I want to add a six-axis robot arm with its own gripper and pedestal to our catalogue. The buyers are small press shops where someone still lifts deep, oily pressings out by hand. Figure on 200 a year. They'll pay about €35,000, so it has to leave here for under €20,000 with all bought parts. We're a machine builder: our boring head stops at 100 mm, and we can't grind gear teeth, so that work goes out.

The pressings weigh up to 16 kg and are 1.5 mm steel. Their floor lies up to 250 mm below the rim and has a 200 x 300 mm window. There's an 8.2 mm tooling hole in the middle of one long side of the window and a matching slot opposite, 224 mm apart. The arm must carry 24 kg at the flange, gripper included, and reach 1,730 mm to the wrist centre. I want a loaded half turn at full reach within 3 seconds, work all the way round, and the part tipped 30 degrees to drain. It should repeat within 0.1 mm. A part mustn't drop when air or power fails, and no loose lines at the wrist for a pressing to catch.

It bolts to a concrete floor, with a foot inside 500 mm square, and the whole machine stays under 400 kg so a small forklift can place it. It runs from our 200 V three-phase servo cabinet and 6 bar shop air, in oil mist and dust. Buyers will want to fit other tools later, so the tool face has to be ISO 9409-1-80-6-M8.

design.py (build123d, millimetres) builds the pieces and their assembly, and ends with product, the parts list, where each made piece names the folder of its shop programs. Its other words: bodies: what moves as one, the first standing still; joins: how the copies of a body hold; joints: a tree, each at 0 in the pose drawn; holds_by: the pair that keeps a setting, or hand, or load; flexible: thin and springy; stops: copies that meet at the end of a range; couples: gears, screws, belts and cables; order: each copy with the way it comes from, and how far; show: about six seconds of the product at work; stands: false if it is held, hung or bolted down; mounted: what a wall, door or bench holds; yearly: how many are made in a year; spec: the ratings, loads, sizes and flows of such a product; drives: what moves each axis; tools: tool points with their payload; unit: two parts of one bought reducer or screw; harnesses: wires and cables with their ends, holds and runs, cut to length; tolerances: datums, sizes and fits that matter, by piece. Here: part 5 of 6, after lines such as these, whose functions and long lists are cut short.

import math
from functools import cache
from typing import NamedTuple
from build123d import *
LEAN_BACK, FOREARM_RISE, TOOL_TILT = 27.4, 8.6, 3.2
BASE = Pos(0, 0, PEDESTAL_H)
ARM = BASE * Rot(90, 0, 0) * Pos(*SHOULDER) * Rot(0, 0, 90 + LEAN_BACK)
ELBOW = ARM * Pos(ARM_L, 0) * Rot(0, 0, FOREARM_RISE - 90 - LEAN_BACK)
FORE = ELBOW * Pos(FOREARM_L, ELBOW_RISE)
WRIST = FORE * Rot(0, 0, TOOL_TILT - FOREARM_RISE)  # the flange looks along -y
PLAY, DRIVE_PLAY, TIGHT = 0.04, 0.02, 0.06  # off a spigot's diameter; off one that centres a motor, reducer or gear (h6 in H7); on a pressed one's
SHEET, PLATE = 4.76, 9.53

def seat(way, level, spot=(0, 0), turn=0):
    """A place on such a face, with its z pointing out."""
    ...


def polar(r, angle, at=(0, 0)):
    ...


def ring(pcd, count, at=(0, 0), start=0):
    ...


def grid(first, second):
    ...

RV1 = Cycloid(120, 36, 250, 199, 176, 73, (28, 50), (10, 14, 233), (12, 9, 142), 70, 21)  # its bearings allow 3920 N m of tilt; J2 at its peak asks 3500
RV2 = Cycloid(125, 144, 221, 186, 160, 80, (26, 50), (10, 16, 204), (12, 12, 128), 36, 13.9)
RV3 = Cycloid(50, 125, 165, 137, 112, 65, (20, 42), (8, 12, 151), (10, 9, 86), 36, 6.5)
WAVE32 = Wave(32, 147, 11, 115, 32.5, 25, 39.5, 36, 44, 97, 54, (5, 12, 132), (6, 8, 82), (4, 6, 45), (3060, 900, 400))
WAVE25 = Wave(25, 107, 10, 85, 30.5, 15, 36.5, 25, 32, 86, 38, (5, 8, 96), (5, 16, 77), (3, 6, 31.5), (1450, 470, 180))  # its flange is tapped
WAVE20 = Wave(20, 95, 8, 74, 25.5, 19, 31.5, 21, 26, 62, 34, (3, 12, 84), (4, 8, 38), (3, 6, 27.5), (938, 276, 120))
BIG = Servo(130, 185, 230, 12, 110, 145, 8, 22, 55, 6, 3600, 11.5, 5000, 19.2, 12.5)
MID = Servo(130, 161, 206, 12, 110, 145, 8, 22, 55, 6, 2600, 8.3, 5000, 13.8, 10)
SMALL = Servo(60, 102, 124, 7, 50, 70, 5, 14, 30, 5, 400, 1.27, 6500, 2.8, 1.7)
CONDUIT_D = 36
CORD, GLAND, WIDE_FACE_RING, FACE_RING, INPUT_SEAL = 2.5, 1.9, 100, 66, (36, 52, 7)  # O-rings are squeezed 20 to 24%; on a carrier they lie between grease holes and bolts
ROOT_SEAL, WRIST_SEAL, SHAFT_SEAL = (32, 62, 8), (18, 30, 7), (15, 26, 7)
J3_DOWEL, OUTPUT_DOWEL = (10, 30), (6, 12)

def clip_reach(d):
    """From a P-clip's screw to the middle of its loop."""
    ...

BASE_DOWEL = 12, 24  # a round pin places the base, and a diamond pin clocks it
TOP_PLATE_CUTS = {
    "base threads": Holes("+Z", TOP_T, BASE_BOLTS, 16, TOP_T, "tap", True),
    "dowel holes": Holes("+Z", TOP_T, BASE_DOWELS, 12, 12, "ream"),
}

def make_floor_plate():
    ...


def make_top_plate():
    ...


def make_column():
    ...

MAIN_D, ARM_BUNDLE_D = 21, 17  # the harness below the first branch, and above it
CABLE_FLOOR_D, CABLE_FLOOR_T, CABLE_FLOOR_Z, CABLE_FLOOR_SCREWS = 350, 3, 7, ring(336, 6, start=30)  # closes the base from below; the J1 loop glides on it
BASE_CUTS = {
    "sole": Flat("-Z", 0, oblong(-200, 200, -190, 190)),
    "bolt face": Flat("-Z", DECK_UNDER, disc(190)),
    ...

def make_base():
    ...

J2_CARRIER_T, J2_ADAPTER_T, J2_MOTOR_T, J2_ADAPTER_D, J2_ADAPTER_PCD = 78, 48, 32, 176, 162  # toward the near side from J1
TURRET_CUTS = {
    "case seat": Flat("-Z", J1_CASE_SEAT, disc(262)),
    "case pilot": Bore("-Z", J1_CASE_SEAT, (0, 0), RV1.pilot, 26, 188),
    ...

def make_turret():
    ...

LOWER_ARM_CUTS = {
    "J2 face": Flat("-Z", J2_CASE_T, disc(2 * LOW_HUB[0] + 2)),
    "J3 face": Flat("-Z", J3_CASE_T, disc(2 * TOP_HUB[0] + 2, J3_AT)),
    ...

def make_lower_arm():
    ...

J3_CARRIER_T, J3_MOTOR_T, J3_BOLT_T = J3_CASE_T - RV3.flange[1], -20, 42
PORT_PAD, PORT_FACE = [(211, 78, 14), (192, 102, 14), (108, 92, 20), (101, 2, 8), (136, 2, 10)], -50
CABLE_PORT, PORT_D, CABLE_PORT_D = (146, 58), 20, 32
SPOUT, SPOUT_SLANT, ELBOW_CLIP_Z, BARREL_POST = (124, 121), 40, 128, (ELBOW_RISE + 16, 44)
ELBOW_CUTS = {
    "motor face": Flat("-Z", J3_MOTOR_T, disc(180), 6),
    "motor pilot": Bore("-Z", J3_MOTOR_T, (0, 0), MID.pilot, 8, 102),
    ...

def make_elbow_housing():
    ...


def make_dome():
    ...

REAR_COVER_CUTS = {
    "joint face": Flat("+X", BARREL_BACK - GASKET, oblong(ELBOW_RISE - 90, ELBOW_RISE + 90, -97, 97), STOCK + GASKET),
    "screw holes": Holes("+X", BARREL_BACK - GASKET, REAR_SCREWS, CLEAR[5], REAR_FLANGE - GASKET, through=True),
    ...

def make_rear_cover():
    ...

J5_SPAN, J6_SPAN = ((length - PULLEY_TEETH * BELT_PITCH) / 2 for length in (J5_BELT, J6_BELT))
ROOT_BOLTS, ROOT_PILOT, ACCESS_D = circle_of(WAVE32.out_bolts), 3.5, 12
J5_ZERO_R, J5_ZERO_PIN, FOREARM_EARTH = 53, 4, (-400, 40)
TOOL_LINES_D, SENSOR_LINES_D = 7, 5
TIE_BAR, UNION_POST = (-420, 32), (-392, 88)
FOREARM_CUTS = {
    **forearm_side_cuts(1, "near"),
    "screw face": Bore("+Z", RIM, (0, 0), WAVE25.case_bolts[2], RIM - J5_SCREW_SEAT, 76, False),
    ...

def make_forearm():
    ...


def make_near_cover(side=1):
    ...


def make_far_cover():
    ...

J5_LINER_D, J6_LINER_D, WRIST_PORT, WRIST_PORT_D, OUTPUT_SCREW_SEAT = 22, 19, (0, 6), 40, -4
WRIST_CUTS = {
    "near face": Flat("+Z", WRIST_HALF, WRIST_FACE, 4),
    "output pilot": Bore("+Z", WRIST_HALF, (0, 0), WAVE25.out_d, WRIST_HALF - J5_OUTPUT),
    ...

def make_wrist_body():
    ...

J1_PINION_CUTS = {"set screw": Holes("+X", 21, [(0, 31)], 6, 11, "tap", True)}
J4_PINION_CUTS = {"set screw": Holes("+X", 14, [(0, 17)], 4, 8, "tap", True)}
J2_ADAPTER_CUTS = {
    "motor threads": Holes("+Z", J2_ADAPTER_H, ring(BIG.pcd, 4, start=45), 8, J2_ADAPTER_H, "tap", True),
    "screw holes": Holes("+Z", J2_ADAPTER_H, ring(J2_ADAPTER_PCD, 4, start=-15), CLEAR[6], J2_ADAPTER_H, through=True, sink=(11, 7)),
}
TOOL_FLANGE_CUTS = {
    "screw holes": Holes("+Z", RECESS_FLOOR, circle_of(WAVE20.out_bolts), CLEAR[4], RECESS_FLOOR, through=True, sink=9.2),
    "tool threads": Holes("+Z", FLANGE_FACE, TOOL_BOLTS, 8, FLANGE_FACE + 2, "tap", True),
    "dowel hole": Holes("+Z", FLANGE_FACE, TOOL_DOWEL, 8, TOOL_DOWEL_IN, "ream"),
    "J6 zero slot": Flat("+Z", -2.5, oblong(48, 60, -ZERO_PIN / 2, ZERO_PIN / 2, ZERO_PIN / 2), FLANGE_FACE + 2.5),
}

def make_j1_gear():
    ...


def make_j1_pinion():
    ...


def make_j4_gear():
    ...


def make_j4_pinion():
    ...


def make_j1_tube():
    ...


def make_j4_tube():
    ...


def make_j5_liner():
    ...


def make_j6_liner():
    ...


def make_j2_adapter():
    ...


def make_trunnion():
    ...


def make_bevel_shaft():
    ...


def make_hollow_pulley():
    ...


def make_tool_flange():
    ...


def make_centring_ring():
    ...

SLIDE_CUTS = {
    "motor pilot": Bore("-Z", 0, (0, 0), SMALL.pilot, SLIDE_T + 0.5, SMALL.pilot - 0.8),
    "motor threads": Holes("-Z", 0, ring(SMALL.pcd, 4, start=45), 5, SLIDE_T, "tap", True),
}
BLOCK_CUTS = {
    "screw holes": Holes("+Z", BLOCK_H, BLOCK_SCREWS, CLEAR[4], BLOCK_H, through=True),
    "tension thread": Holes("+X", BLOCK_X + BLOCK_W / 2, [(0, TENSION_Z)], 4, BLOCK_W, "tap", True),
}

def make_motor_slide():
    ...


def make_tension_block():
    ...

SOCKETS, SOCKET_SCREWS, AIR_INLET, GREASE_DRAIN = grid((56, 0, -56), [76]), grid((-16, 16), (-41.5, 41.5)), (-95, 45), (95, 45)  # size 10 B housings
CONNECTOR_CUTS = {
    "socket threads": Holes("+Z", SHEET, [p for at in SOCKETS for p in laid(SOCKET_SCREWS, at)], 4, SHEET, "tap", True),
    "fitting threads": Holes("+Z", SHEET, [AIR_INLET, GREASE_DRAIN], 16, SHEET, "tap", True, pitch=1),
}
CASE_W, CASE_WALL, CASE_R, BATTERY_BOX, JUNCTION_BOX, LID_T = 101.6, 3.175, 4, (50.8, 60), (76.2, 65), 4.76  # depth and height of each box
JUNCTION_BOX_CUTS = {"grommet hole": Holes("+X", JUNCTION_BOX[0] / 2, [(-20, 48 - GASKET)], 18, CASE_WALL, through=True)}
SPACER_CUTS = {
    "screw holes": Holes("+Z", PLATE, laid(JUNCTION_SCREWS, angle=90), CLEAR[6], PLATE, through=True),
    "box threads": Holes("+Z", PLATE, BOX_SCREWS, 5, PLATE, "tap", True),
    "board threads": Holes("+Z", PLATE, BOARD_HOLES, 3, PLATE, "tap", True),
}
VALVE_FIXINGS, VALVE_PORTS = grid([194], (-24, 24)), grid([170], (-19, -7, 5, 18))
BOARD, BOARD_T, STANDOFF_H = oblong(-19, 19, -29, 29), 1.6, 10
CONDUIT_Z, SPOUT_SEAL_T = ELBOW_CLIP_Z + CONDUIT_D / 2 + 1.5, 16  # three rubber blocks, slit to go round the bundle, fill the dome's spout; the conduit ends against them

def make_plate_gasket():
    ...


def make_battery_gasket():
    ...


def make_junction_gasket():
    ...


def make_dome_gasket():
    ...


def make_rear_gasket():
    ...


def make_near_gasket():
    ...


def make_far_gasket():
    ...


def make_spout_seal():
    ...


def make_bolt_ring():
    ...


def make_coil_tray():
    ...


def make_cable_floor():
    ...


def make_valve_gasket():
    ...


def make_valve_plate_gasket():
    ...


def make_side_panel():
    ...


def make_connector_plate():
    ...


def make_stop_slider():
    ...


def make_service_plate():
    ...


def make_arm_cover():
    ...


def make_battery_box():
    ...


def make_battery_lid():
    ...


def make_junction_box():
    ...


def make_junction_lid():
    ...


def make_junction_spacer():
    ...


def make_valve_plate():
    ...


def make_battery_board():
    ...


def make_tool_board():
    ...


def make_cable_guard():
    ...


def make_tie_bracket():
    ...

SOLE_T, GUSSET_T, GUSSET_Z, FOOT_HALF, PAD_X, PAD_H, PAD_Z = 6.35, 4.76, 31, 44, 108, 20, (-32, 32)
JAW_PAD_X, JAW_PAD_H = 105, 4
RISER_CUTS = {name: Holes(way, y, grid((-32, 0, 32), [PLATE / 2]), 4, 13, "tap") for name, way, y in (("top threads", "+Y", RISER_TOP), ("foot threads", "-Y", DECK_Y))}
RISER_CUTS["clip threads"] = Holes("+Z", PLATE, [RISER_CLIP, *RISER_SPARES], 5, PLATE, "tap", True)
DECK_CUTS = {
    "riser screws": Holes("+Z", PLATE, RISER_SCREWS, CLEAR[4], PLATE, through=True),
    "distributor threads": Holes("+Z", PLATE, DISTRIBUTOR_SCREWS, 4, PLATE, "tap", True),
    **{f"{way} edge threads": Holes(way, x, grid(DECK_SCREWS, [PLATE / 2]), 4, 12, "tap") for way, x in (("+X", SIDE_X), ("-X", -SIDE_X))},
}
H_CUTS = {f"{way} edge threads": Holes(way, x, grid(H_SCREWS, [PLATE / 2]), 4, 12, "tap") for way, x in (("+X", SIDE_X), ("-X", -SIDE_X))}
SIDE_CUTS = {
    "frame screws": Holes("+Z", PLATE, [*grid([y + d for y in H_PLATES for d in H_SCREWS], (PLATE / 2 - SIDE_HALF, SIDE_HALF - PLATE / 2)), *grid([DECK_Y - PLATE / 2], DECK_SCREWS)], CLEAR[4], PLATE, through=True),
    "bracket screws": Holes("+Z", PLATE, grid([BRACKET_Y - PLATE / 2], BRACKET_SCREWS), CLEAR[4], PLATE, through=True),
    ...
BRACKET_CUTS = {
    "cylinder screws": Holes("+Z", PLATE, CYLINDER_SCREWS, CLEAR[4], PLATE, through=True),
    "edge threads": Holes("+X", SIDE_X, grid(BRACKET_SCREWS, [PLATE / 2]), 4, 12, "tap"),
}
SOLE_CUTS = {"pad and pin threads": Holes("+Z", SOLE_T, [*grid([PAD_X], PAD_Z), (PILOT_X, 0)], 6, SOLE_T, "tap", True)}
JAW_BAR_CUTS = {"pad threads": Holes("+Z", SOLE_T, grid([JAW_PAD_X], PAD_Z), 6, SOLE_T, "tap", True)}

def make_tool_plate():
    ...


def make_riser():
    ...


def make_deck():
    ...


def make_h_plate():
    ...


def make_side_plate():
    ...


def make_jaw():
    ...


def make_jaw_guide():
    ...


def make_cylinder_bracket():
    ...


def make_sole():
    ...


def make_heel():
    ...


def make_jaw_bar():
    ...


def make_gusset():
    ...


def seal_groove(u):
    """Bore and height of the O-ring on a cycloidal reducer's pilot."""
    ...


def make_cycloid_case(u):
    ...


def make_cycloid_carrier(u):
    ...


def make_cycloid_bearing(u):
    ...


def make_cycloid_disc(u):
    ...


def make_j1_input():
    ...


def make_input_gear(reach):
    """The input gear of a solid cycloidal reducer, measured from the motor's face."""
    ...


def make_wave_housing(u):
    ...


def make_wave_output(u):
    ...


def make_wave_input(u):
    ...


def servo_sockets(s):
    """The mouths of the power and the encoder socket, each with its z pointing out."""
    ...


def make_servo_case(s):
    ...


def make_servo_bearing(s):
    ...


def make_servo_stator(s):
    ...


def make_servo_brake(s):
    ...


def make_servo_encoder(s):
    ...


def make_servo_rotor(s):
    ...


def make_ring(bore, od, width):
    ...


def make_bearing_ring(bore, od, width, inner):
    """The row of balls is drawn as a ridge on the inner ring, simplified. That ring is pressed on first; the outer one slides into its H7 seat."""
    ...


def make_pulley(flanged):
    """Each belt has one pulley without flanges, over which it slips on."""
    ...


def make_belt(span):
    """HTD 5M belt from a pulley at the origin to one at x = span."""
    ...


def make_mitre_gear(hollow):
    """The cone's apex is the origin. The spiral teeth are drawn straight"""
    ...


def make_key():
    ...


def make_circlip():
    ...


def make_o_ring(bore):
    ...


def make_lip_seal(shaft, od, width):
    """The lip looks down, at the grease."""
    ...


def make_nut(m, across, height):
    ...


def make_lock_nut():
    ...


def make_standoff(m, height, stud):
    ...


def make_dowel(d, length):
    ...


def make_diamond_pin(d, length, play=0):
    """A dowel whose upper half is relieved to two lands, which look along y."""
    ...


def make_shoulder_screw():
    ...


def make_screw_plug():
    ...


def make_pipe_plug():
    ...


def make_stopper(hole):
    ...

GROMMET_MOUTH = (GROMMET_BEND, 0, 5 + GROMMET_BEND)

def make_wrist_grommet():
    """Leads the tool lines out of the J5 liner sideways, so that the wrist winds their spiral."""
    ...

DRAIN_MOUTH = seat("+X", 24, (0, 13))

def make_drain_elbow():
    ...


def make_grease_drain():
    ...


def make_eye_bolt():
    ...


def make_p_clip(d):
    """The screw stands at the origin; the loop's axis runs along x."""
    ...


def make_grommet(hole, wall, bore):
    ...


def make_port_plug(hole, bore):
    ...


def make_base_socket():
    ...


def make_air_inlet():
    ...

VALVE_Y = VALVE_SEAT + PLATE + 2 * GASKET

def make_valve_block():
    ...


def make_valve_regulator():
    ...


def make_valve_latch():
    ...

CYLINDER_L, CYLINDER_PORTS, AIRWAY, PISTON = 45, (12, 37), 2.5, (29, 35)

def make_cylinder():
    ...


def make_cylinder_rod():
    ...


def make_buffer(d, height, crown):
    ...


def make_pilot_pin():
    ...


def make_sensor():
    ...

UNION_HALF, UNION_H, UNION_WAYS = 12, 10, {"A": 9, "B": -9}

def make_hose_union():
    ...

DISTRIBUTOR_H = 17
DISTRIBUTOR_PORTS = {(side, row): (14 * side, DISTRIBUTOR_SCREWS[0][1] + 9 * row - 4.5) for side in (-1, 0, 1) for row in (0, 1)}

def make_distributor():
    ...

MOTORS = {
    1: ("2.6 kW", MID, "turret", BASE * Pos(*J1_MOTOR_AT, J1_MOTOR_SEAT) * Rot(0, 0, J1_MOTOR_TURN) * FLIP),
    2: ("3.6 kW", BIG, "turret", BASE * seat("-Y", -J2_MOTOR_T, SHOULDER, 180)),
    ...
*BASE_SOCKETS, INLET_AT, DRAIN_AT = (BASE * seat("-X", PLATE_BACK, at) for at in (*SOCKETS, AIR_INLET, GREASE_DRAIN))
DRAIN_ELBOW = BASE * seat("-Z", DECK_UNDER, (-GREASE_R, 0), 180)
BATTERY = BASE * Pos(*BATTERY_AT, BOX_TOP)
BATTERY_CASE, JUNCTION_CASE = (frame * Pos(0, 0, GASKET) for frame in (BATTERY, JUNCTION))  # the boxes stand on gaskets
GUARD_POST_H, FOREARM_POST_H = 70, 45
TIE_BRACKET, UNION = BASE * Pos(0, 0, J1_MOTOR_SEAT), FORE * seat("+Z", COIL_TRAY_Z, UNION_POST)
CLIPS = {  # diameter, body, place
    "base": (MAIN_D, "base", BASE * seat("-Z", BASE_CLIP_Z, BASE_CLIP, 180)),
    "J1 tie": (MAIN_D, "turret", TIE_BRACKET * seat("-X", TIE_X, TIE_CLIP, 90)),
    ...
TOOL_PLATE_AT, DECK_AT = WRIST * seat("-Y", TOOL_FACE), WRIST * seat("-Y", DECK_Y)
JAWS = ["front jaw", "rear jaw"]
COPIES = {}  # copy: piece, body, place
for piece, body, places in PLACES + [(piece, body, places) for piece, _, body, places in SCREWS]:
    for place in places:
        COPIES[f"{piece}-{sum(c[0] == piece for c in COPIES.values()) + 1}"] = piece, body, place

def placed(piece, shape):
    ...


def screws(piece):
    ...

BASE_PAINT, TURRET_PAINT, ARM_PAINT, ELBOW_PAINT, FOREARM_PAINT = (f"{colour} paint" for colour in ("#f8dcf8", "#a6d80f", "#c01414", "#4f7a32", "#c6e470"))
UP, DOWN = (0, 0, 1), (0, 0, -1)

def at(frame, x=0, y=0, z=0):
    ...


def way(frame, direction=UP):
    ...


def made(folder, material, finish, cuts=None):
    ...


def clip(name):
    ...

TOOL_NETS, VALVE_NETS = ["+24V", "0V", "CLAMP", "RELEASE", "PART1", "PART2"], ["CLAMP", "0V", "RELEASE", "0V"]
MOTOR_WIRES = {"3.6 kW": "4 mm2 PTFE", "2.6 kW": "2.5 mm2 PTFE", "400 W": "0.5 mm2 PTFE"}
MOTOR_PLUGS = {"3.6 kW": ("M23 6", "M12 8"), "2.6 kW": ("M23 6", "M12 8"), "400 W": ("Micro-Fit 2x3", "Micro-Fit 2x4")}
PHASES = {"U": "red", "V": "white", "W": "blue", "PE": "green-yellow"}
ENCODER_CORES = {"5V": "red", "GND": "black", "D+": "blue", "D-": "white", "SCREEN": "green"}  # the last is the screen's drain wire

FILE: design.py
ENCODER_PINS, BATTERY_WIRES = (1, 2, 3, 4, 7), {"BAT+": "orange", "BAT-": "grey"}
PHASE_PINS = {1: ("power", 1), 2: ("power", 5), 3: ("upper", 1), 4: ("upper", 5), 5: ("upper", 9), 6: ("upper", 13)}  # socket, first contact
SENSOR_CORES = {"+24V_F": "brown", "PART2": "white", "0V": "blue", "PART1": "black"}  # pins 1 to 4 of an M8 plug, IEC 61076-2-104; a sensor has 1, 3 and 4
ALONG = (1, 0, 0)


def end(on, by, frame, **words):
    return {"on": on, "by": by, "at": at(frame), "out": way(frame), "row": way(frame, (0, 1, 0)), "fitted_in_place": True} | words


def held(name):
    d, _, place = CLIPS[name]
    return {"by": clip(name), "at": at(place, 0, -clip_reach(d), d / 2 + 1.5), "along": way(place, ALONG)}


def fork(frame, place, along, **words):
    return {"at": at(frame, *place), "along": way(frame, tuple(Vector(along).normalized()))} | words


def led(frame, *places):
    return [at(frame, *place) for place in places]


def covered(cover, *via):
    return {"via": list(via), "cover": cover}


def motor_ends(n):
    size, s, _, place = MOTORS[n]
    exits = {1: [(0, 1, 0)] * 2, 2: [None, UP], 3: [None, UP]}.get(n, [None] * 2)
    return {f"{name}{n}": end(f"J{n} motor-1", plug, place * socket, keyed="axis number on a marker sleeve") | ({"exit": way(place, turn), "row": list(Vector(way(place, turn)).cross(Vector(way(place * socket))))} if turn else {})
            for name, plug, socket, turn in zip(("motor", "encoder"), MOTOR_PLUGS[size], servo_sockets(s), exits)}


def socket_end(copy, place, columns, rows):
    back = place * seat("-Z", -18)
    return end(copy, "lead", back, pins={str(k + 1): at(back, *spot) for k, spot in enumerate(grid(columns, rows))} | {"PE1": at(back, 0, -28), "PE2": at(back, 0, 28)})


def earth_end(k, out):
    place = COPIES[f"Earth screw-{k}"][2]
    return {"on": f"Earth screw-{k}", "by": "ring M5", "at": at(place), "out": out, "row": way(place)}


def hose(start, finish, d=3):
    return {"kind": f"PU hose {d} mm", "d": d, "from": start, "to": finish}


def sensor_cable(start, finish):
    return {"kind": "4x0.14 robot cable, torsion grade", "d": 3.4, "from": start, "to": finish,
            "cores": [[net, str(k), str(k), colour, 0.04] for k, (net, colour) in enumerate(SENSOR_CORES.items(), 1)]}


def heat_set(line):
    """A polyurethane hose or jacket with the J6 coil formed in it, and straight tails."""
    return line | {"kind": line["kind"] + ", with a heat-set coil"}


def pair(name, by, body, frame, mate, flipped=False):
    """One half of an inline plug pair."""
    frame = frame * Rot(0, 180 * flipped, 0)
    return {"mates": f"{mate}.{name}", "by": by, "body": body, "at": at(frame), "out": way(frame), "row": way(frame, (0, 1, 0)), "fitted_in_place": True}


def dome_pairs(names, mate, flipped=False):
    return {name: pair(name, DOME_PLUGS[name][0], "elbow", ELBOW * seat("-Y", 205, DOME_PLUGS[name][1]), mate, flipped) for name in names}


def at_base(n):
    """The contacts of one axis: phases and earth, brake, encoder, battery."""
    socket, first = PHASE_PINS[n]
    return (socket, range(first, first + 4)), ("upper", (15 + 2 * n, 16 + 2 * n)), ("signal", range(5 * n - 4, 5 * n + 1)), ("battery", (2 * n - 1, 2 * n))


def at_dome(n):
    p, s = 6 * (n - 5), 7 * (n - 5)
    return ("wrist power", range(p + 1, p + 5)), ("wrist power", (p + 5, p + 6)), ("wrist encoders", range(s + 1, s + 6)), ("wrist encoders", (s + 6, s + 7))


def at_motor(n):
    return (f"motor{n}", range(1, 5)), (f"motor{n}", (5, 6)), (f"encoder{n}", ENCODER_PINS), (f"encoder{n}", (5, 6))


def axis_wires(n, start, finish):
    size, s, *_ = MOTORS[n]
    kinds = ([(f"{phase}{n}", f"{MOTOR_WIRES[size]} flex {colour}", s.amps * (phase != "PE")) for phase, colour in PHASES.items()],
             [(f"BRAKE{n}{pole}", "AWG24 flex yellow", 0.45) for pole in "+-"], [], [(net, f"AWG26 flex {colour}", 0.001) for net, colour in BATTERY_WIRES.items()])
    return [[net, f"{a}.{i}", f"{b}.{j}", *wire] for kind, (a, first), (b, second) in zip(kinds, start(n), finish(n)) for (net, *wire), i, j in zip(kind, first, second)]


def encoder_cable(n, start, finish):
    (a, first), (b, second) = start(n)[2], finish(n)[2]
    return {"kind": "5x0.14 screened robot cable, two twisted pairs and drain, torsion grade", "d": 4, "from": a, "to": b,
            "cores": [[f"{net}_{n}", str(i), str(j), colour, 0.15 * (net != "SCREEN")] for (net, colour), i, j in zip(ENCODER_CORES.items(), first, second)]}


def spiral(radii, start, turns, heights):
    """Points (a, b, height) round an axis, six to a turn."""
    count = round(6 * abs(turns))
    return [(*polar(radii[0] + (radii[1] - radii[0]) * k / count, start + 360 * turns * k / count), heights[0] + (heights[1] - heights[0]) * k / count) for k in range(count + 1)]


# A flat spiral under the deck takes up J1, one under the near cover J5, and a coil between the risers J6: they wind and unwind.
# From clip to clip the J1 loop wears a wide sleeve, and glides on the acetal floor. In that sleeve and in the PTFE-coated J4 tube the wires lie
# loose and greased, so that each twists by itself; all cables are of a grade for 450 degrees in half a metre
# The turret's tub and the lower arm's channel are open to oil mist: all wires, sleeves, tape and plugs in them are of grades that stand oil.
# Sealant fills the battery lead's hole and the junction box's grommet, round and between the wires
# The junction spacer's back and the heads of both boxes' lid screws are set in liquid gasket, as their holes open into the boxes
J1_SPIRAL, J5_SPIRAL = spiral((110, 68), 135, -7 / 6, [CABLE_FLOOR_Z + MAIN_D / 2 + 1] * 2), spiral((45, 31), 240, 4 / 3, (116, 118))
J6_COIL = [(x, -130 - 3.4 * k, z) for k, (x, z) in enumerate(ring(52, 6) * 3)]  # the lines are heat-set to it on a mandrel, so that it keeps its turns
J4_WAY = led(ELBOW, (80, 210, 55), (75, 200, 5), (190, 200, 0), (310, 200, 0))
DOME_PLUGS = {"wrist power": ("Micro-Fit 2x8", (240, 140)), "wrist encoders": ("Micro-Fit 2x7", (240, 112)), "tool lines": ("Micro-Fit 2x2", (205, 104))}
WRIST_PLUGS, GRIPPER_PLUG = ("wrist power", "wrist encoders"), WRIST * seat("+Y", -300, (0, 25))
AIR_PORTS = {port: DECK_AT * seat("+Z", PLATE + DISTRIBUTOR_H + 3, spot) for port, spot in DISTRIBUTOR_PORTS.items()}
VALVE_ENDS = {name: end("Valve block-1", by, ELBOW * seat("-Y", VALVE_Y, port)) for (name, by), port in zip((("valve", "M8 6"), ("P", "fitting"), ("A", "fitting"), ("B", "fitting")), VALVE_PORTS)}
JACKET, TUB_JACKET = (f"{colour} sleeve {CONDUIT_D - 1}" for colour in ("red", "green"))  # the conduit is a soft jacket in clips of its own; smaller clips and the spout's seal grip the wires
# Connector plate, valve and wrist motors go on after their harnesses: the leads are long enough to plug them in the open
ARM_HARNESS = {
    "name": "Arm", "after": "Spout seal-3",
    "ends": {
        "power": socket_end("Power socket-1", BASE_SOCKETS[0], (-7, 7), range(-21, 22, 14)),
        "upper": socket_end("Upper power socket-1", BASE_SOCKETS[1], range(-9, 10, 6), range(-21, 22, 7)),
        "signal": socket_end("Signal socket-1", BASE_SOCKETS[2], range(-10, 11, 4), range(-18, 19, 6)),
        "air": end("Air inlet-1", "fitting", INLET_AT * seat("-Z", -18)),
        "earth": earth_end(1, [0, 0, -1]), "arm earth": earth_end(2, way(ARM, (-1, 0, 0))),
        "battery": {"board": "Battery board-1", "ref": "J1", "fitted_in_place": True},
        **{name: plug for n in (1, 2, 3, 4) for name, plug in motor_ends(n).items()},
        **{name: {"board": "Tool board-1", "ref": ref, "fitted_in_place": True} for name, ref in (("tool", "J1"), ("coils", "J2"), ("inputs", "J3"))},
        **{name: VALVE_ENDS[name] for name in ("valve", "P")}, **dome_pairs(WRIST_PLUGS, "Wrist motors"), **dome_pairs(["tool lines"], "Tool lines"),
    },
    "holds": {
        **{name: held(name) for name, (_, body, _) in CLIPS.items() if body not in ("forearm", "tool")},
        "box": fork(BASE, (-185, 0, 46), ALONG),
        "motors": fork(BASE, (25, 5, 385), (1, 0.3, 1)),
        "jacket": fork(BASE, (-48, 10, 322), (-1, 0.2, 0)),
        "spout": fork(COPIES["Spout seal-2"][2], (0, CONDUIT_Z, SPOUT_SEAL_T / 2), UP, by="Spout seal-2"),
        "bush": fork(ELBOW, (*CABLE_PORT, PORT_FACE + 3), UP, by="Port bush-1"),
        "port": fork(ELBOW, (85, 80, -75), (-1, 0.1, 0)),
        "junction": fork(JUNCTION_CASE, (JUNCTION_BOX[0] / 2 - CASE_WALL / 2, *JUNCTION_BOX_CUTS["grommet hole"].spots[0]), ALONG, by="Junction grommet-1"),
        "barrel": fork(ELBOW, (150, BARREL_POST[0] + 12, BARREL_POST[1] + 2), ALONG, tie="Barrel post-1"),
    },
    "runs": [
        *([socket, 190, *led(BASE, (-255, y + 18, 98), (-222, y / 2, 80)), "box"] for socket, (y, _) in zip(("power", "upper", "signal"), SOCKETS)),
        ["air", 210, *led(BASE, (-245, -90, 30), (-250, -20, 28)), "box"], covered("sleeve", "battery", 255, *led(BATTERY, (13, 10, 45), (11, 37, 25), (11, 37, -25)), "box"),
        ["earth", 185, "box"], ["bundle low", 95, "arm earth"],
        ["box", 50, "base"], covered("sleeve", "base", 1100, *led(BASE, *J1_SPIRAL, (0, 0, 75), (0, 0, 220)), "J1 tie"),
        covered("sleeve", "J1 tie", 125, "motors"),
        covered("sleeve", "motors", 245, *led(BASE, (80, 50, 375), (98, 120, 315)), "motor1"), covered("sleeve", "motors", 235, *led(BASE, (85, 60, 415), (102, 130, 424)), "encoder1"),
        covered("sleeve", "motors", 160, *led(BASE, (62, 0, 470)), "motor2"), covered("sleeve", "motors", 235, *led(BASE, (45, 40, 470), (50, 100, 503)), "encoder2"),
        covered("green tape", "J1 tie", 81, "jacket"), covered(TUB_JACKET, "jacket", 64, "tub"),
        covered("green sleeve", "tub", 290, *led(BASE, (-175, 0, 275), (-185, -50, 245), (-135, -110, 248)), "guard", 225, *led(BASE, (30, -180, 238)), "shoulder"),
        covered(JACKET, "shoulder", 520, *led(ARM, (-110, 75, 205), (0, 0, 205), (140, 20, 198)), "arm low"),
        ["arm low", 32, "bundle low", 187, "bundle high", 32, "arm high"],
        covered(JACKET, "arm high", 415, *led(ARM, (640, 22, 190), (755, 0, 205)), *led(ELBOW, (60, 65, 185)), "elbow"),
        ["elbow", 36, "spout"], *(["spout", 135, plug] for plug in DOME_PLUGS),
        covered("sleeve", "spout", 305, *led(ELBOW, (195, 160, 115), (185, 140, 70), (180, 105, 35), (*CABLE_PORT, 0)), "bush"), covered("sleeve", "bush", 85, *led(ELBOW, (128, 68, -80)), "port"),
        covered("sleeve", "port", 265, *led(ELBOW, (0, 76, -60), (-75, 62, -40), (-80, 15, -36)), "motor3"), covered("sleeve", "port", 275, *led(ELBOW, (0, 76, -100), (-85, 45, -125)), "encoder3"),
        covered("sleeve", "port", 305, *led(ELBOW, (0, 84, -45), (-120, 70, -50)), "junction"),
        *(["junction", length, plug] for plug, length in (("tool", 55), ("coils", 75), ("inputs", 75))),
        ["spout", 275, *led(ELBOW, (190, 190, 130), (182, 215, 80)), "barrel"],
        *(["barrel", 260, *led(ELBOW, (85, 230, 40), (85, 240, z), (155, 245, z)), port] for port, (_, z) in zip(("valve", "P"), VALVE_PORTS)),
        *(["barrel", 170, *led(ELBOW, (115, 235, 25), (150, 240, -25)), plug] for plug in ("motor4", "encoder4")),
    ],
    "wires": [
        *(wire for n in MOTORS for wire in axis_wires(n, at_base, at_motor if n < 5 else at_dome)),
        ["PE", "power.PE1", "earth.1", "4 mm2 green-yellow"], ["PE_ARM", "power.PE2", "arm earth.1", "2.5 mm2 flex green-yellow"],
        ["PE_FOREARM", "upper.PE1", "wrist power.13", "0.75 mm2 PTFE flex green-yellow"],
        *([net, f"signal.{31 + k}", f"tool.{k + 1}", f"AWG24 flex {colour}", 0.3] for k, (net, colour) in enumerate(zip(TOOL_NETS, ("brown", "blue", "violet", "pink", "black", "white")))),
        *([net, f"coils.{k + 1}", f"valve.{k + 1}", f"AWG24 flex {('red', 'black')[k % 2]}", 0.1] for k, net in enumerate(VALVE_NETS)),
        *([f"PRESSURE{k}", f"signal.{36 + k}", f"valve.{4 + k}", "AWG26 flex white", 0.01] for k in (1, 2)),
        *([net, f"inputs.{k}", f"tool lines.{k}", f"AWG24 flex {colour}", 0.04] for k, (net, colour) in enumerate(SENSOR_CORES.items(), 1)),
    ],
    "cables": [*(encoder_cable(n, at_base, at_motor if n < 5 else at_dome) for n in MOTORS), hose("air", "P", 6)],
}
WRIST_HARNESS = {
    "name": "Wrist motors", "after": "Earth screw-3",
    "ends": {**dome_pairs(WRIST_PLUGS, "Arm", True), **motor_ends(5), **motor_ends(6), "earth": earth_end(3, way(FORE, (-1, 0, 0)))},
    "holds": {"barrel": fork(ELBOW, (170, BARREL_POST[0] - 6, BARREL_POST[1] + 9), ALONG, tie="Barrel post-1"),
              "root": fork(FORE, (TIE_BAR[0] - 8.5, TIE_BAR[1] + 6.5, -4), (0.6, 0.8, 0), tie="Tie post-2")},
    "runs": [
        *([plug, 185, *led(ELBOW, (215, 245, 120), (185, 215, 90)), "barrel"] for plug in WRIST_PLUGS),
        ["barrel", 450, *J4_WAY, "root"], ["root", 135, *led(FORE, (-445, 60, 40), (-448, 48, 66)), "earth"],
        *(["root", 230, *led(FORE, (-428, 70, 30), (-465, 70, 10), (-460, 80, -38), (-405, 78, -30)), plug] for plug in ("motor6", "encoder6")),
        *(covered("sleeve", "root", 370, *led(FORE, (-408, 85, 38), (-363, 108, 40), (-315, 90, 30), (-305, 60, -30), (-285, 50, 30), (-265, 60, 35)), plug) for plug in ("motor5", "encoder5")),
    ],
    "wires": [*axis_wires(5, at_dome, at_motor), *axis_wires(6, at_dome, at_motor), ["PE_FOREARM", "wrist power.13", "earth.1", "0.75 mm2 PTFE flex green-yellow"]],
    "cables": [encoder_cable(n, at_dome, at_motor) for n in (5, 6)],
}
# The tool lines part under the near cover, behind the J5 belt's loop: with a plug and two hoses undone, a new belt slips over their loose end and the coil tray
CHEEK_PLUG = UNION * seat("-X", 0, (-24, UNION_H / 2))
UNION_ENDS = {side: {f"union {name}": end("Hose union-1", "fitting", UNION * seat(side, x, (y, UNION_H / 2))) for name, y in UNION_WAYS.items()} for side, x in (("-X", -UNION_HALF), ("+X", UNION_HALF))}
TOOL_HARNESS = {
    "name": "Tool lines", "after": "Tool bolt-6",
    "ends": {**dome_pairs(["tool lines"], "Arm", True), "A": VALVE_ENDS["A"], "B": VALVE_ENDS["B"], "cheek": pair("cheek", "Micro-Fit 2x2", "forearm", CHEEK_PLUG, "Wrist lines"), **UNION_ENDS["-X"]},
    "holds": {"barrel": fork(ELBOW, (160, BARREL_POST[0] - 8, BARREL_POST[1] - 4), ALONG, tie="Barrel post-1"),
              "root": fork(FORE, (TIE_BAR[0] - 7, TIE_BAR[1] + 5.5, 12), (0.6, 0.8, 0), tie="Tie post-2"), "window": fork(FORE, (-442, 76, 72), UP)},
    "runs": [
        ["tool lines", 125, *led(ELBOW, (190, 235, 100), (182, 200, 70)), "barrel"], *([port, 225, *led(ELBOW, (170, 240, 15), (175, 165, 25), (188, 180, 45)), "barrel"] for port in "AB"),
        ["barrel", 430, *J4_WAY, "root"], covered("sleeve", "root", 92, *led(FORE, (-428, 68, 28)), "window"),
        *(["window", length, name] for name, length in (("union A", 72), ("union B", 66), ("cheek", 68))),
    ],
    "cables": [sensor_cable("tool lines", "cheek"), *(hose(name, f"union {name}") for name in UNION_WAYS)],
}
WRIST_LINES = {  # a wear part that is renewed by itself; the gripper comes off its risers with one plug and two push-in hoses
    "name": "Wrist lines", "after": "Tool bolt-6",
    "ends": {"cheek": pair("cheek", "Micro-Fit 2x2", "forearm", CHEEK_PLUG, "Tool lines", True), **UNION_ENDS["+X"], "sensors": pair("sensors", "M8 4", "tool", GRIPPER_PLUG, "Sensors"),
             **{name: end("Distributor-1", "fitting", AIR_PORTS[0, row]) for row, name in enumerate(("release", "clamp"))}},
    "holds": {"wrist": fork(COPIES["Wrist grommet-1"][2], GROMMET_MOUTH, ALONG, by="Wrist grommet-1"), **{name: held(name) for name in ("cheek rear", "cheek front", "riser")}},
    "runs": [
        *([name, length, "cheek rear"] for name, length in (("union A", 65), ("union B", 62), ("cheek", 70))), covered("sleeve", "cheek rear", 195, "cheek front"),
        ["cheek front", 470, *led(FORE, *J5_SPIRAL), "wrist"],
        ["wrist", 760, *led(COPIES["Wrist grommet-1"][2], (4, 0, 15), (0, 0, 4)), *led(WRIST, (0, 0, 30), (0, -16, 0), (0, -108, 0), *J6_COIL, (36, -192, 10)), "riser"],
        ["riser", 115, *led(WRIST, (-18, -210, 30)), "sensors"], *(["riser", 250, *led(WRIST, (-18, -215, 25), (-5, -300, 5), (0, -305, -36)), port] for port in ("release", "clamp")),
    ],
    "cables": [heat_set(line) for line in (sensor_cable("cheek", "sensors"), hose("union A", "clamp"), hose("union B", "release"))],
}
SENSOR_HARNESS = {  # a moulded Y lead
    "name": "Sensors", "after": "@gripper",
    "ends": {"sensors": pair("sensors", "M8 4", "tool", GRIPPER_PLUG, "Wrist lines", True),
             **{f"sensor{k}": end(f"Part sensor-{k}", "M8 4", COPIES[f"Part sensor-{k}"][2] * seat("-Z", -48), keyed="marked sleeve") for k in (1, 2)}},
    "holds": {"gripper": held("gripper")},
    "runs": [["sensors", 112, "gripper"], ["gripper", 195, *led(WRIST, (15, -405, -10), (-36, -425, 50)), "sensor1"], ["gripper", 110, "sensor2"]],
    "cables": [{"kind": "3x0.09 robot cable", "d": 2.6, "from": "sensors", "to": f"sensor{k}",
                "cores": [["+24V_F", "1", "1", "brown", 0.02], ["0V", "3", "3", "blue", 0.02], [f"PART{k}", pin, "4", "black", 0.01]]} for k, pin in ((1, "4"), (2, "2"))],
}
DRAIN_HOSE = {
    "name": "J1 grease drain", "after": "Spout seal-3",
    "ends": {"from": end("Drain elbow-1", "fitting", DRAIN_ELBOW * DRAIN_MOUTH), "to": end("Grease drain-1", "fitting", DRAIN_AT * seat("-Z", -18))},
    "holds": {}, "runs": [["from", 305, *led(BASE, (-105, 30, 62), (-140, 58, 60), (-200, 50, 40), (-245, 70, 28)), "to"]], "cables": [hose("from", "to", 8)],
}
HARNESSES = [ARM_HARNESS, WRIST_HARNESS, TOOL_HARNESS, WRIST_LINES, SENSOR_HARNESS, DRAIN_HOSE, *({
    "name": f"{JAWS[k]} {action} hose", "after": "@gripper",
    "ends": {"from": end("Distributor-1", "fitting", AIR_PORTS[1 - 2 * k, row]),
             "to": end(f"Cylinder-{k + 1}", "fitting", COPIES[f"Cylinder-{k + 1}"][2] * seat("+Y", 26, (0, CYLINDER_PORTS[row])))},
    "holds": {}, "runs": [["from", (103, 73)[row], "to"]], "cables": [hose("from", "to")],
} for k in (0, 1) for row, action in enumerate(("release", "clamp")))]

VALVE = "pneumatic solenoid valve 5/2 on a bottom-ported base, two coils 24 V 2 W, with regulator and pressure switch"
CYLINDER = "compact air cylinder 25 x 15, double acting, inside thread M4"
ELBOW_POSE, WRIST_POSE = FOREARM_RISE - LEAN_BACK, TOOL_TILT - FOREARM_RISE - 90

if __name__ == "__main__":
    assembly = Compound(children=[
        *placed("Floor plate", make_floor_plate()),  # Floor plate
        *placed("Column", make_column()),  # Column
        *placed("Top plate", make_top_plate()),  # Top plate
        *placed("Base", make_base()),  # Base
        *placed("J1 tube", make_j1_tube()),  # J1 tube
        *placed("Cable floor", make_cable_floor()),  # Cable floor
        *placed("Connector plate", make_connector_plate()),  # Connector plate
        *placed("Battery board", make_battery_board()),  # Battery board
        *placed("Battery box", make_battery_box()),  # Battery box
        *placed("Battery lid", make_battery_lid()),  # Battery lid
        *placed("Stop slider", make_stop_slider()),  # Stop slider
        *placed("Turret", make_turret()),  # Turret
        *placed("J1 gear", make_j1_gear()),  # J1 gear
        *placed("J1 pinion", make_j1_pinion()),  # J1 pinion
        *placed("J2 adapter", make_j2_adapter()),  # J2 adapter
        *placed("Cable guard", make_cable_guard()),  # Cable guard
        *placed("Tie bracket", make_tie_bracket()),  # Tie bracket
        *placed("Service plate", make_service_plate()),  # Service plate
        *placed("Lower arm", make_lower_arm()),  # Lower arm
        *placed("Arm cover", make_arm_cover()),  # Arm cover
        *placed("Elbow housing", make_elbow_housing()),  # Elbow housing
        *placed("Dome", make_dome()),  # Dome
        *placed("Rear cover", make_rear_cover()),  # Rear cover
        *placed("Side panel", make_side_panel()),  # Side panel
        *placed("J4 tube", make_j4_tube()),  # J4 tube
        *placed("J4 gear", make_j4_gear()),  # J4 gear
        *placed("J4 pinion", make_j4_pinion()),  # J4 pinion
        *placed("Junction spacer", make_junction_spacer()),  # Junction spacer
        *placed("Tool board", make_tool_board()),  # Tool board
        *placed("Junction box", make_junction_box()),  # Junction box
        *placed("Junction lid", make_junction_lid()),  # Junction lid
        *placed("Valve plate", make_valve_plate()),  # Valve plate
        *placed("Forearm", make_forearm()),  # Forearm
        *placed("Near cover", make_near_cover()),  # Near cover
        *placed("Far cover", make_far_cover()),  # Far cover
        *placed("Motor slide", make_motor_slide()),  # Motor slide
        *placed("Tension block", make_tension_block()),  # Tension block
        *placed("Hollow pulley", make_hollow_pulley()),  # Hollow pulley
        *placed("Wrist body", make_wrist_body()),  # Wrist body
        *placed("J5 liner", make_j5_liner()),  # J5 liner
        *placed("J6 liner", make_j6_liner()),  # J6 liner
        *placed("Trunnion", make_trunnion()),  # Trunnion
        *placed("Bevel shaft", make_bevel_shaft()),  # Bevel shaft
        *placed("Tool flange", make_tool_flange()),  # Tool flange
        *placed("Tool plate", make_tool_plate()),  # Tool plate
        *placed("Riser", make_riser()),  # Riser
        *placed("Deck", make_deck()),  # Deck
        *placed("H plate", make_h_plate()),  # H plate
        *placed("Side plate", make_side_plate()),  # Side plate
        *placed("Jaw", make_jaw()),  # Jaw
        *placed("Jaw guide", make_jaw_guide()),  # Jaw guide
        *placed("Cylinder bracket", make_cylinder_bracket()),  # Cylinder bracket
        *placed("Sole", make_sole()),  # Sole
        *placed("Gusset", make_gusset()),  # Gusset
        *placed("Heel", make_heel()),  # Heel
        *placed("Jaw bar", make_jaw_bar()),  # Jaw bar
        *placed("Centring ring", make_centring_ring()),  # Centring ring
        *placed("Bolt ring", make_bolt_ring()),  # Bolt ring
        *placed("Coil tray", make_coil_tray()),  # Coil tray
        *placed("Spout seal", make_spout_seal()),  # Spout seal
        *placed("Plate gasket", make_plate_gasket()),  # Plate gasket
        *placed("Battery gasket", make_battery_gasket()),  # Battery gasket
        *placed("Junction gasket", make_junction_gasket()),  # Junction gasket
        *placed("Dome gasket", make_dome_gasket()),  # Dome gasket
        *placed("Rear gasket", make_rear_gasket()),  # Rear gasket

        *placed("Valve gasket", make_valve_gasket()),  # Valve gasket
        *placed("Valve plate gasket", make_valve_plate_gasket()),  # Valve plate gasket
        *placed("Near gasket", make_near_gasket()),  # Near gasket
        *placed("Far gasket", make_far_gasket()),  # Far gasket
        *placed("J1 input sleeve", make_j1_input()),  # J1 input sleeve
        *placed("J2 input gear", make_input_gear(J2_CARRIER_T + RV2.length - J2_MOTOR_T)),  # J2 input gear
        *placed("J3 input gear", make_input_gear(J3_CARRIER_T + RV3.length - J3_MOTOR_T)),  # J3 input gear
        *placed("J1 reducer case", make_cycloid_case(RV1)),  # J1 reducer case
        *placed("J1 carrier", make_cycloid_carrier(RV1)),  # J1 carrier
        *placed("J1 main bearing", make_cycloid_bearing(RV1)),  # J1 main bearing
        *placed("J1 cycloid disc", make_cycloid_disc(RV1)),  # J1 cycloid disc
        *placed("J1 O-ring", make_o_ring(seal_groove(RV1)[0])),  # J1 O-ring
        *placed("J2 reducer case", make_cycloid_case(RV2)),  # J2 reducer case
        *placed("J2 carrier", make_cycloid_carrier(RV2)),  # J2 carrier
        *placed("J2 main bearing", make_cycloid_bearing(RV2)),  # J2 main bearing
        *placed("J2 cycloid disc", make_cycloid_disc(RV2)),  # J2 cycloid disc
        *placed("J2 O-ring", make_o_ring(seal_groove(RV2)[0])),  # J2 O-ring
        *placed("J3 reducer case", make_cycloid_case(RV3)),  # J3 reducer case
        *placed("J3 carrier", make_cycloid_carrier(RV3)),  # J3 carrier
        *placed("J3 main bearing", make_cycloid_bearing(RV3)),  # J3 main bearing
        *placed("J3 cycloid disc", make_cycloid_disc(RV3)),  # J3 cycloid disc
        *placed("J3 O-ring", make_o_ring(seal_groove(RV3)[0])),  # J3 O-ring
        *placed("J4 reducer", make_wave_housing(WAVE32)),  # J4 reducer
        *placed("J4 output", make_wave_output(WAVE32)),  # J4 output
        *placed("J4 input shaft", make_wave_input(WAVE32)),  # J4 input shaft
        *placed("J5 reducer", make_wave_housing(WAVE25)),  # J5 reducer
        *placed("J5 output", make_wave_output(WAVE25)),  # J5 output
        *placed("J5 input shaft", make_wave_input(WAVE25)),  # J5 input shaft
        *placed("J6 reducer", make_wave_housing(WAVE20)),  # J6 reducer
        *placed("J6 output", make_wave_output(WAVE20)),  # J6 output
        *placed("J6 input shaft", make_wave_input(WAVE20)),  # J6 input shaft
        *placed("J1 motor", make_servo_case(MID)),  # J1 motor
        *placed("J2 motor", make_servo_case(BIG)),  # J2 motor
        *placed("J3 motor", make_servo_case(MID)),  # J3 motor
        *placed("J4 motor", make_servo_case(SMALL)),  # J4 motor
        *placed("J5 motor", make_servo_case(SMALL)),  # J5 motor
        *placed("J6 motor", make_servo_case(SMALL)),  # J6 motor
        *placed("Stator 3.6 kW", make_servo_stator(BIG)),  # Stator 3.6 kW
        *placed("Rotor 3.6 kW", make_servo_rotor(BIG)),  # Rotor 3.6 kW
        *placed("Brake 3.6 kW", make_servo_brake(BIG)),  # Brake 3.6 kW
        *placed("Encoder 3.6 kW", make_servo_encoder(BIG)),  # Encoder 3.6 kW
        *placed("Motor bearing 3.6 kW", make_servo_bearing(BIG)),  # Motor bearing 3.6 kW
        *placed("Stator 2.6 kW", make_servo_stator(MID)),  # Stator 2.6 kW
        *placed("Rotor 2.6 kW", make_servo_rotor(MID)),  # Rotor 2.6 kW
        *placed("Brake 2.6 kW", make_servo_brake(MID)),  # Brake 2.6 kW
        *placed("Encoder 2.6 kW", make_servo_encoder(MID)),  # Encoder 2.6 kW
        *placed("Motor bearing 2.6 kW", make_servo_bearing(MID)),  # Motor bearing 2.6 kW
        *placed("Stator 400 W", make_servo_stator(SMALL)),  # Stator 400 W
        *placed("Rotor 400 W", make_servo_rotor(SMALL)),  # Rotor 400 W
        *placed("Brake 400 W", make_servo_brake(SMALL)),  # Brake 400 W
        *placed("Encoder 400 W", make_servo_encoder(SMALL)),  # Encoder 400 W
        *placed("Motor bearing 400 W", make_servo_bearing(SMALL)),  # Motor bearing 400 W
        *placed("Input seal", make_lip_seal(*INPUT_SEAL)),  # Input seal
        *placed("Base O-ring", make_o_ring(WIDE_FACE_RING)),  # Base O-ring
        *placed("Carrier O-ring", make_o_ring(FACE_RING)),  # Carrier O-ring
        *placed("Motor O-ring", make_o_ring(MID.pilot)),  # Motor O-ring
        *placed("Blanking plug", make_screw_plug()),  # Blanking plug
        *placed("J1 lip seal", make_lip_seal(55, 72, 8)),  # J1 lip seal
        *placed("Gear bearing outer", make_bearing_ring(80, 100, 10, False)),  # Gear bearing outer
        *placed("Gear bearing inner", make_bearing_ring(80, 100, 10, True)),  # Gear bearing inner
        *placed("Wrist bearing outer", make_bearing_ring(75, 95, 10, False)),  # Wrist bearing outer
        *placed("Wrist bearing inner", make_bearing_ring(75, 95, 10, True)),  # Wrist bearing inner
        *placed("Shaft bearing outer", make_bearing_ring(15, 32, 9, False)),  # Shaft bearing outer
        *placed("Shaft bearing inner", make_bearing_ring(15, 32, 9, True)),  # Shaft bearing inner
        *placed("Circlip", make_circlip()),  # Circlip
        *placed("Shaft key", make_key()),  # Shaft key
        *placed("Mitre pinion", make_mitre_gear(False)),  # Mitre pinion
        *placed("Mitre wheel", make_mitre_gear(True)),  # Mitre wheel
        *placed("Shaft pulley", make_pulley(False)),  # Shaft pulley
        *placed("Pulley", make_pulley(True)),  # Pulley
        *placed("J5 belt", make_belt(J5_SPAN)),  # J5 belt
        *placed("J6 belt", make_belt(J6_SPAN)),  # J6 belt
        *placed("Power socket", make_base_socket()),  # Power socket
        *placed("Signal socket", make_base_socket()),  # Signal socket
        *placed("Air inlet", make_air_inlet()),  # Air inlet
        *placed("Valve block", make_valve_block()),  # Valve block
        *placed("Valve regulator", make_valve_regulator()),  # Valve regulator
        *placed("Valve latch", make_valve_latch()),  # Valve latch
        *placed("Cylinder", make_cylinder()),  # Cylinder
        *placed("Cylinder rod", make_cylinder_rod()),  # Cylinder rod
        *placed("Distributor", make_distributor()),  # Distributor
        *placed("Hose union", make_hose_union()),  # Hose union
        *placed("Pilot pin", make_pilot_pin()),  # Pilot pin
        *placed("Foot pad", make_buffer(20, PAD_H, 3)),  # Foot pad
        *placed("Jaw pad", make_buffer(14, JAW_PAD_H, 1)),  # Jaw pad
        *placed("Large buffer", make_buffer(35, 28, 14)),  # Large buffer
        *placed("Small buffer", make_buffer(25, 14, 5)),  # Small buffer
        *placed("Part sensor", make_sensor()),  # Part sensor
        *placed("Sensor nut", make_nut(18, 24, 4)),  # Sensor nut
        *placed("Stop screw", make_shoulder_screw()),  # Stop screw
        *placed("Lifting eye", make_eye_bolt()),  # Lifting eye
        *placed("Grease plug", make_screw_plug()),  # Grease plug
        *placed("Board standoff", make_standoff(3, STANDOFF_H, 6)),  # Board standoff
        *placed("Cheek post", make_standoff(5, FOREARM_POST_H, 8)),  # Cheek post
        *placed("Tie post", make_standoff(5, GUARD_POST_H, 0)),  # Tie post
        *placed("P-clip 7", make_p_clip(TOOL_LINES_D)),  # P-clip 7
        *placed("P-clip 21", make_p_clip(MAIN_D)),  # P-clip 21
        *placed("Barrel post", make_standoff(5, GUARD_POST_H, 8)),  # Barrel post
        *placed("Upper power socket", make_base_socket()),  # Upper power socket
        *placed("Shoulder O-ring", make_o_ring(WIDE_FACE_RING)),  # Shoulder O-ring
        *placed("Root seal", make_lip_seal(*ROOT_SEAL)),  # Root seal
        *placed("Wrist seal", make_lip_seal(*WRIST_SEAL)),  # Wrist seal
        *placed("Shaft seal", make_lip_seal(*SHAFT_SEAL)),  # Shaft seal
        *placed("Wrist plug", make_port_plug(WRIST_PORT_D, 0)),  # Wrist plug
        *placed("Wrist grommet", make_wrist_grommet()),  # Wrist grommet
        *placed("Access plug", make_stopper(ACCESS_D)),  # Access plug
        *placed("Zero plug", make_stopper(J5_ZERO_PIN)),  # Zero plug
        *placed("Pipe plug", make_pipe_plug()),  # Pipe plug
        *placed("Drain elbow", make_drain_elbow()),  # Drain elbow
        *placed("Grease drain", make_grease_drain()),  # Grease drain
        *placed("J3 dowel", make_diamond_pin(*J3_DOWEL)),  # J3 dowel
        *placed("Output dowel", make_dowel(*OUTPUT_DOWEL)),  # Output dowel
        *placed("P-clip 5", make_p_clip(SENSOR_LINES_D)),  # P-clip 5
        *placed("P-clip 17", make_p_clip(ARM_BUNDLE_D)),  # P-clip 17
        *placed("P-clip 36", make_p_clip(CONDUIT_D)),  # P-clip 36
        *placed("Junction grommet", make_grommet(18, CASE_WALL, 8.5)),  # Junction grommet
        *placed("Port plug", make_port_plug(PORT_D, 0)),  # Port plug
        *placed("Port bush", make_port_plug(CABLE_PORT_D, 13.5)),  # Port bush
        *placed("Earth lock washer", make_ring(5.3, 10, 1)),  # Earth lock washer
        *placed("Base dowel", make_dowel(*BASE_DOWEL)),  # Base dowel
        *placed("Base diamond pin", make_diamond_pin(*BASE_DOWEL, DRIVE_PLAY)),  # Base diamond pin
        *placed("Tool dowel", make_dowel(8, 16)),  # Tool dowel
        *placed("Tension nut", make_nut(4, 7, 3.2)),  # Tension nut
        *placed("Tie clip nut", make_lock_nut()),  # Tie clip nut
        *placed("Guard nut", make_lock_nut()),  # Guard nut
        *screws("Foot bolt"),  # Foot bolt
        *screws("J1 carrier bolt"),  # J1 carrier bolt
        *screws("Earth screw"),  # Earth screw
        *screws("Floor screw"),  # Floor screw
        *screws("Plate screw"),  # Plate screw
        *screws("Socket screw"),  # Socket screw
        *screws("Board screw"),  # Board screw
        *screws("Battery lid screw"),  # Battery lid screw
        *screws("J1 case bolt"),  # J1 case bolt
        *screws("J1 gear screw"),  # J1 gear screw
        *screws("J1 set screw"),  # J1 set screw
        *screws("J1 motor screw"),  # J1 motor screw
        *screws("J2 motor screw"),  # J2 motor screw
        *screws("J3 motor screw"),  # J3 motor screw
        *screws("J4 motor screw"),  # J4 motor screw
        *screws("J5 motor screw"),  # J5 motor screw
        *screws("J6 motor screw"),  # J6 motor screw
        *screws("Input set screw"),  # Input set screw
        *screws("J2 carrier bolt"),  # J2 carrier bolt
        *screws("Adapter screw"),  # Adapter screw
        *screws("Guard screw"),  # Guard screw
        *screws("Guard clip screw"),  # Guard clip screw
        *screws("Tie bracket screw"),  # Tie bracket screw
        *screws("Tie clip screw"),  # Tie clip screw
        *screws("Service screw"),  # Service screw
        *screws("J2 case bolt"),  # J2 case bolt
        *screws("J3 case bolt"),  # J3 case bolt
        *screws("Arm cover screw"),  # Arm cover screw
        *screws("J3 carrier bolt"),  # J3 carrier bolt
        *screws("J4 reducer screw"),  # J4 reducer screw
        *screws("J4 gear screw"),  # J4 gear screw
        *screws("Hub set screw"),  # Hub set screw
        *screws("Mitre set screw"),  # Mitre set screw
        *screws("Dome screw"),  # Dome screw
        *screws("Rear cover screw"),  # Rear cover screw
        *screws("Panel screw"),  # Panel screw
        *screws("Spacer screw"),  # Spacer screw
        *screws("Junction lid screw"),  # Junction lid screw
        *screws("Valve screw"),  # Valve screw
        *screws("Valve plate screw"),  # Valve plate screw
        *screws("Root bolt"),  # Root bolt
        *screws("J5 slide screw"),  # J5 slide screw
        *screws("J6 slide screw"),  # J6 slide screw
        *screws("J5 block screw"),  # J5 block screw
        *screws("J6 block screw"),  # J6 block screw
        *screws("Tension screw"),  # Tension screw
        *screws("Tie post screw"),  # Tie post screw
        *screws("J5 reducer screw"),  # J5 reducer screw
        *screws("Tray screw"),  # Tray screw
        *screws("Union screw"),  # Union screw
        *screws("Pulley screw"),  # Pulley screw
        *screws("Near cover screw"),  # Near cover screw
        *screws("Far cover screw"),  # Far cover screw
        *screws("J5 output screw"),  # J5 output screw
        *screws("Trunnion screw"),  # Trunnion screw
        *screws("J6 reducer screw"),  # J6 reducer screw
        *screws("Mitre screw"),  # Mitre screw
        *screws("Flange screw"),  # Flange screw
        *screws("Tool bolt"),  # Tool bolt
        *screws("Riser screw"),  # Riser screw
        *screws("Riser bar screw"),  # Riser bar screw
        *screws("Deck screw"),  # Deck screw
        *screws("Distributor screw"),  # Distributor screw
        *screws("Frame screw"),  # Frame screw
        *screws("Bracket screw"),  # Bracket screw
        *screws("Guide screw"),  # Guide screw
        *screws("Cylinder screw"),  # Cylinder screw
        *screws("Sole screw"),  # Sole screw
        *screws("Rod screw"),  # Rod screw
        *screws("Clip screw"),  # Clip screw
    ])

product = {
    "name": "Six-axis handling robot, 24 kg, on a pedestal, with a sheet gripper",
    "yearly": 200,
    "pieces": {
        "Floor plate": made("floor_plate", "mild steel S235", "#66ccaa paint"),
        "Column": made("column", "mild steel S235", "#2c7a10 paint"),
        "Top plate": made("top_plate", "mild steel S235", "#66bb11 paint", TOP_PLATE_CUTS),
        "Base": made("base", "cast iron", BASE_PAINT, BASE_CUTS),
        "J1 tube": made("j1_tube", "steel C45", "dark grey ptfe"),
        "Cable floor": made("cable_floor", "acetal (POM)", "white plastic"),
        "Connector plate": made("connector_plate", "mild steel S235", BASE_PAINT, CONNECTOR_CUTS),
        "Battery board": made("battery_board", "FR4", "green plastic"),
        "Battery box": made("battery_box", "aluminium 6063-T6", BASE_PAINT),
        "Battery lid": made("battery_lid", "aluminium 5052-H32", BASE_PAINT),
        "Stop slider": made("stop_slider", "structural steel S355", "blackened steel"),
        "Turret": made("turret", "ductile iron", TURRET_PAINT, TURRET_CUTS),
        "J1 gear": made("j1_gear", "case-hardening steel 16MnCr5", "grey steel"),
        "J1 pinion": made("j1_pinion", "case-hardening steel 16MnCr5", "grey steel", J1_PINION_CUTS),
        "J2 adapter": made("j2_adapter", "aluminium 6061-T6", TURRET_PAINT, J2_ADAPTER_CUTS),
        "Cable guard": made("cable_guard", "mild steel S235", TURRET_PAINT),
        "Tie bracket": made("tie_bracket", "mild steel S235", "zinc steel"),
        "Service plate": made("service_plate", "mild steel S235", TURRET_PAINT),
        "Lower arm": made("lower_arm", "aluminium A356", ARM_PAINT, LOWER_ARM_CUTS),
        "Arm cover": made("arm_cover", "aluminium 5052-H32", ARM_PAINT),
        "Elbow housing": made("elbow_housing", "aluminium A356", ELBOW_PAINT, ELBOW_CUTS),
        "Dome": made("dome", "aluminium A356", ELBOW_PAINT),
        "Rear cover": made("rear_cover", "aluminium A356", ELBOW_PAINT, REAR_COVER_CUTS),
        "Side panel": made("side_panel", "aluminium 5052-H32", ELBOW_PAINT),
        "J4 tube": made("j4_tube", "steel C45", "dark grey ptfe"),
        "J4 gear": made("j4_gear", "case-hardening steel 16MnCr5", "grey steel"),
        "J4 pinion": made("j4_pinion", "case-hardening steel 16MnCr5", "grey steel", J4_PINION_CUTS),
        "Junction spacer": made("junction_spacer", "aluminium 6061-T6", "#14f0c0 paint", SPACER_CUTS),
        "Tool board": made("tool_board", "FR4", "green plastic"),
        "Junction box": made("junction_box", "aluminium 6063-T6", "#ff14ff paint"),
        "Junction lid": made("junction_lid", "aluminium 5052-H32", "#ff14ff paint"),
        "Valve plate": made("valve_plate", "aluminium 6061-T6", "#ffffa8 paint"),
        "Forearm": made("forearm", "aluminium A356", FOREARM_PAINT, FOREARM_CUTS),
        "Near cover": made("near_cover", "aluminium A356", FOREARM_PAINT),
        "Far cover": made("far_cover", "aluminium A356", FOREARM_PAINT),
        "Motor slide": made("motor_slide", "mild steel S235", "zinc steel", SLIDE_CUTS),
        "Tension block": made("tension_block", "mild steel S235", "zinc steel", BLOCK_CUTS),
        "Hollow pulley": made("hollow_pulley", "aluminium 6061-T6", "anodised aluminium"),
        "Wrist body": made("wrist_body", "aluminium A356", "#8c98a8 paint", WRIST_CUTS),
        "J5 liner": made("j5_liner", "acetal (POM)", "white plastic"),
        "J6 liner": made("j6_liner", "steel C45", "dark grey ptfe"),
        "Trunnion": made("trunnion", "steel C45", "blackened steel"),
        "Bevel shaft": made("bevel_shaft", "alloy steel 42CrMo4", "blackened steel"),
        "Tool flange": made("tool_flange", "steel C45", "#ff3cb4 paint", TOOL_FLANGE_CUTS),
        "Tool plate": made("tool_plate", "aluminium 6061-T6", "#84b8e0 paint"),
        "Riser": made("riser", "aluminium 6061-T6", "#c0a0ff paint", RISER_CUTS),
        "Deck": made("deck", "aluminium 6061-T6", "#8cf0e0 paint", DECK_CUTS),
        "H plate": made("h_plate", "aluminium 6061-T6", "#6a14ff paint", H_CUTS),
        "Side plate": made("side_plate", "aluminium 6061-T6", "#20f0f0 paint", SIDE_CUTS),
        "Jaw": made("jaw", "structural steel S355", "blackened steel"),
        "Jaw guide": made("jaw_guide", "acetal (POM)", "#10d0a0 plastic"),
        "Cylinder bracket": made("cylinder_bracket", "aluminium 6061-T6", "#f0e020 paint", BRACKET_CUTS),
        "Sole": made("sole", "mild steel S235", "#b414dc paint", SOLE_CUTS),
        "Gusset": made("gusset", "mild steel S235", "#b414dc paint"),
        "Heel": made("heel", "mild steel S235", "#b414dc paint"),
        "Jaw bar": made("jaw_bar", "structural steel S355", "blackened steel", JAW_BAR_CUTS),
        "Centring ring": made("centring_ring", "steel C45", "blackened steel"),
        "Bolt ring": made("bolt_ring", "alloy steel 42CrMo4", "blackened steel"),
        "Coil tray": made("coil_tray", "acetal (POM)", "white plastic"),
        "Spout seal": made("spout_seal", "rubber NBR", "#4f7a32 rubber"),
        "Plate gasket": made("plate_gasket", "rubber NBR", "black rubber"),
        "Battery gasket": made("battery_gasket", "rubber NBR", "black rubber"),
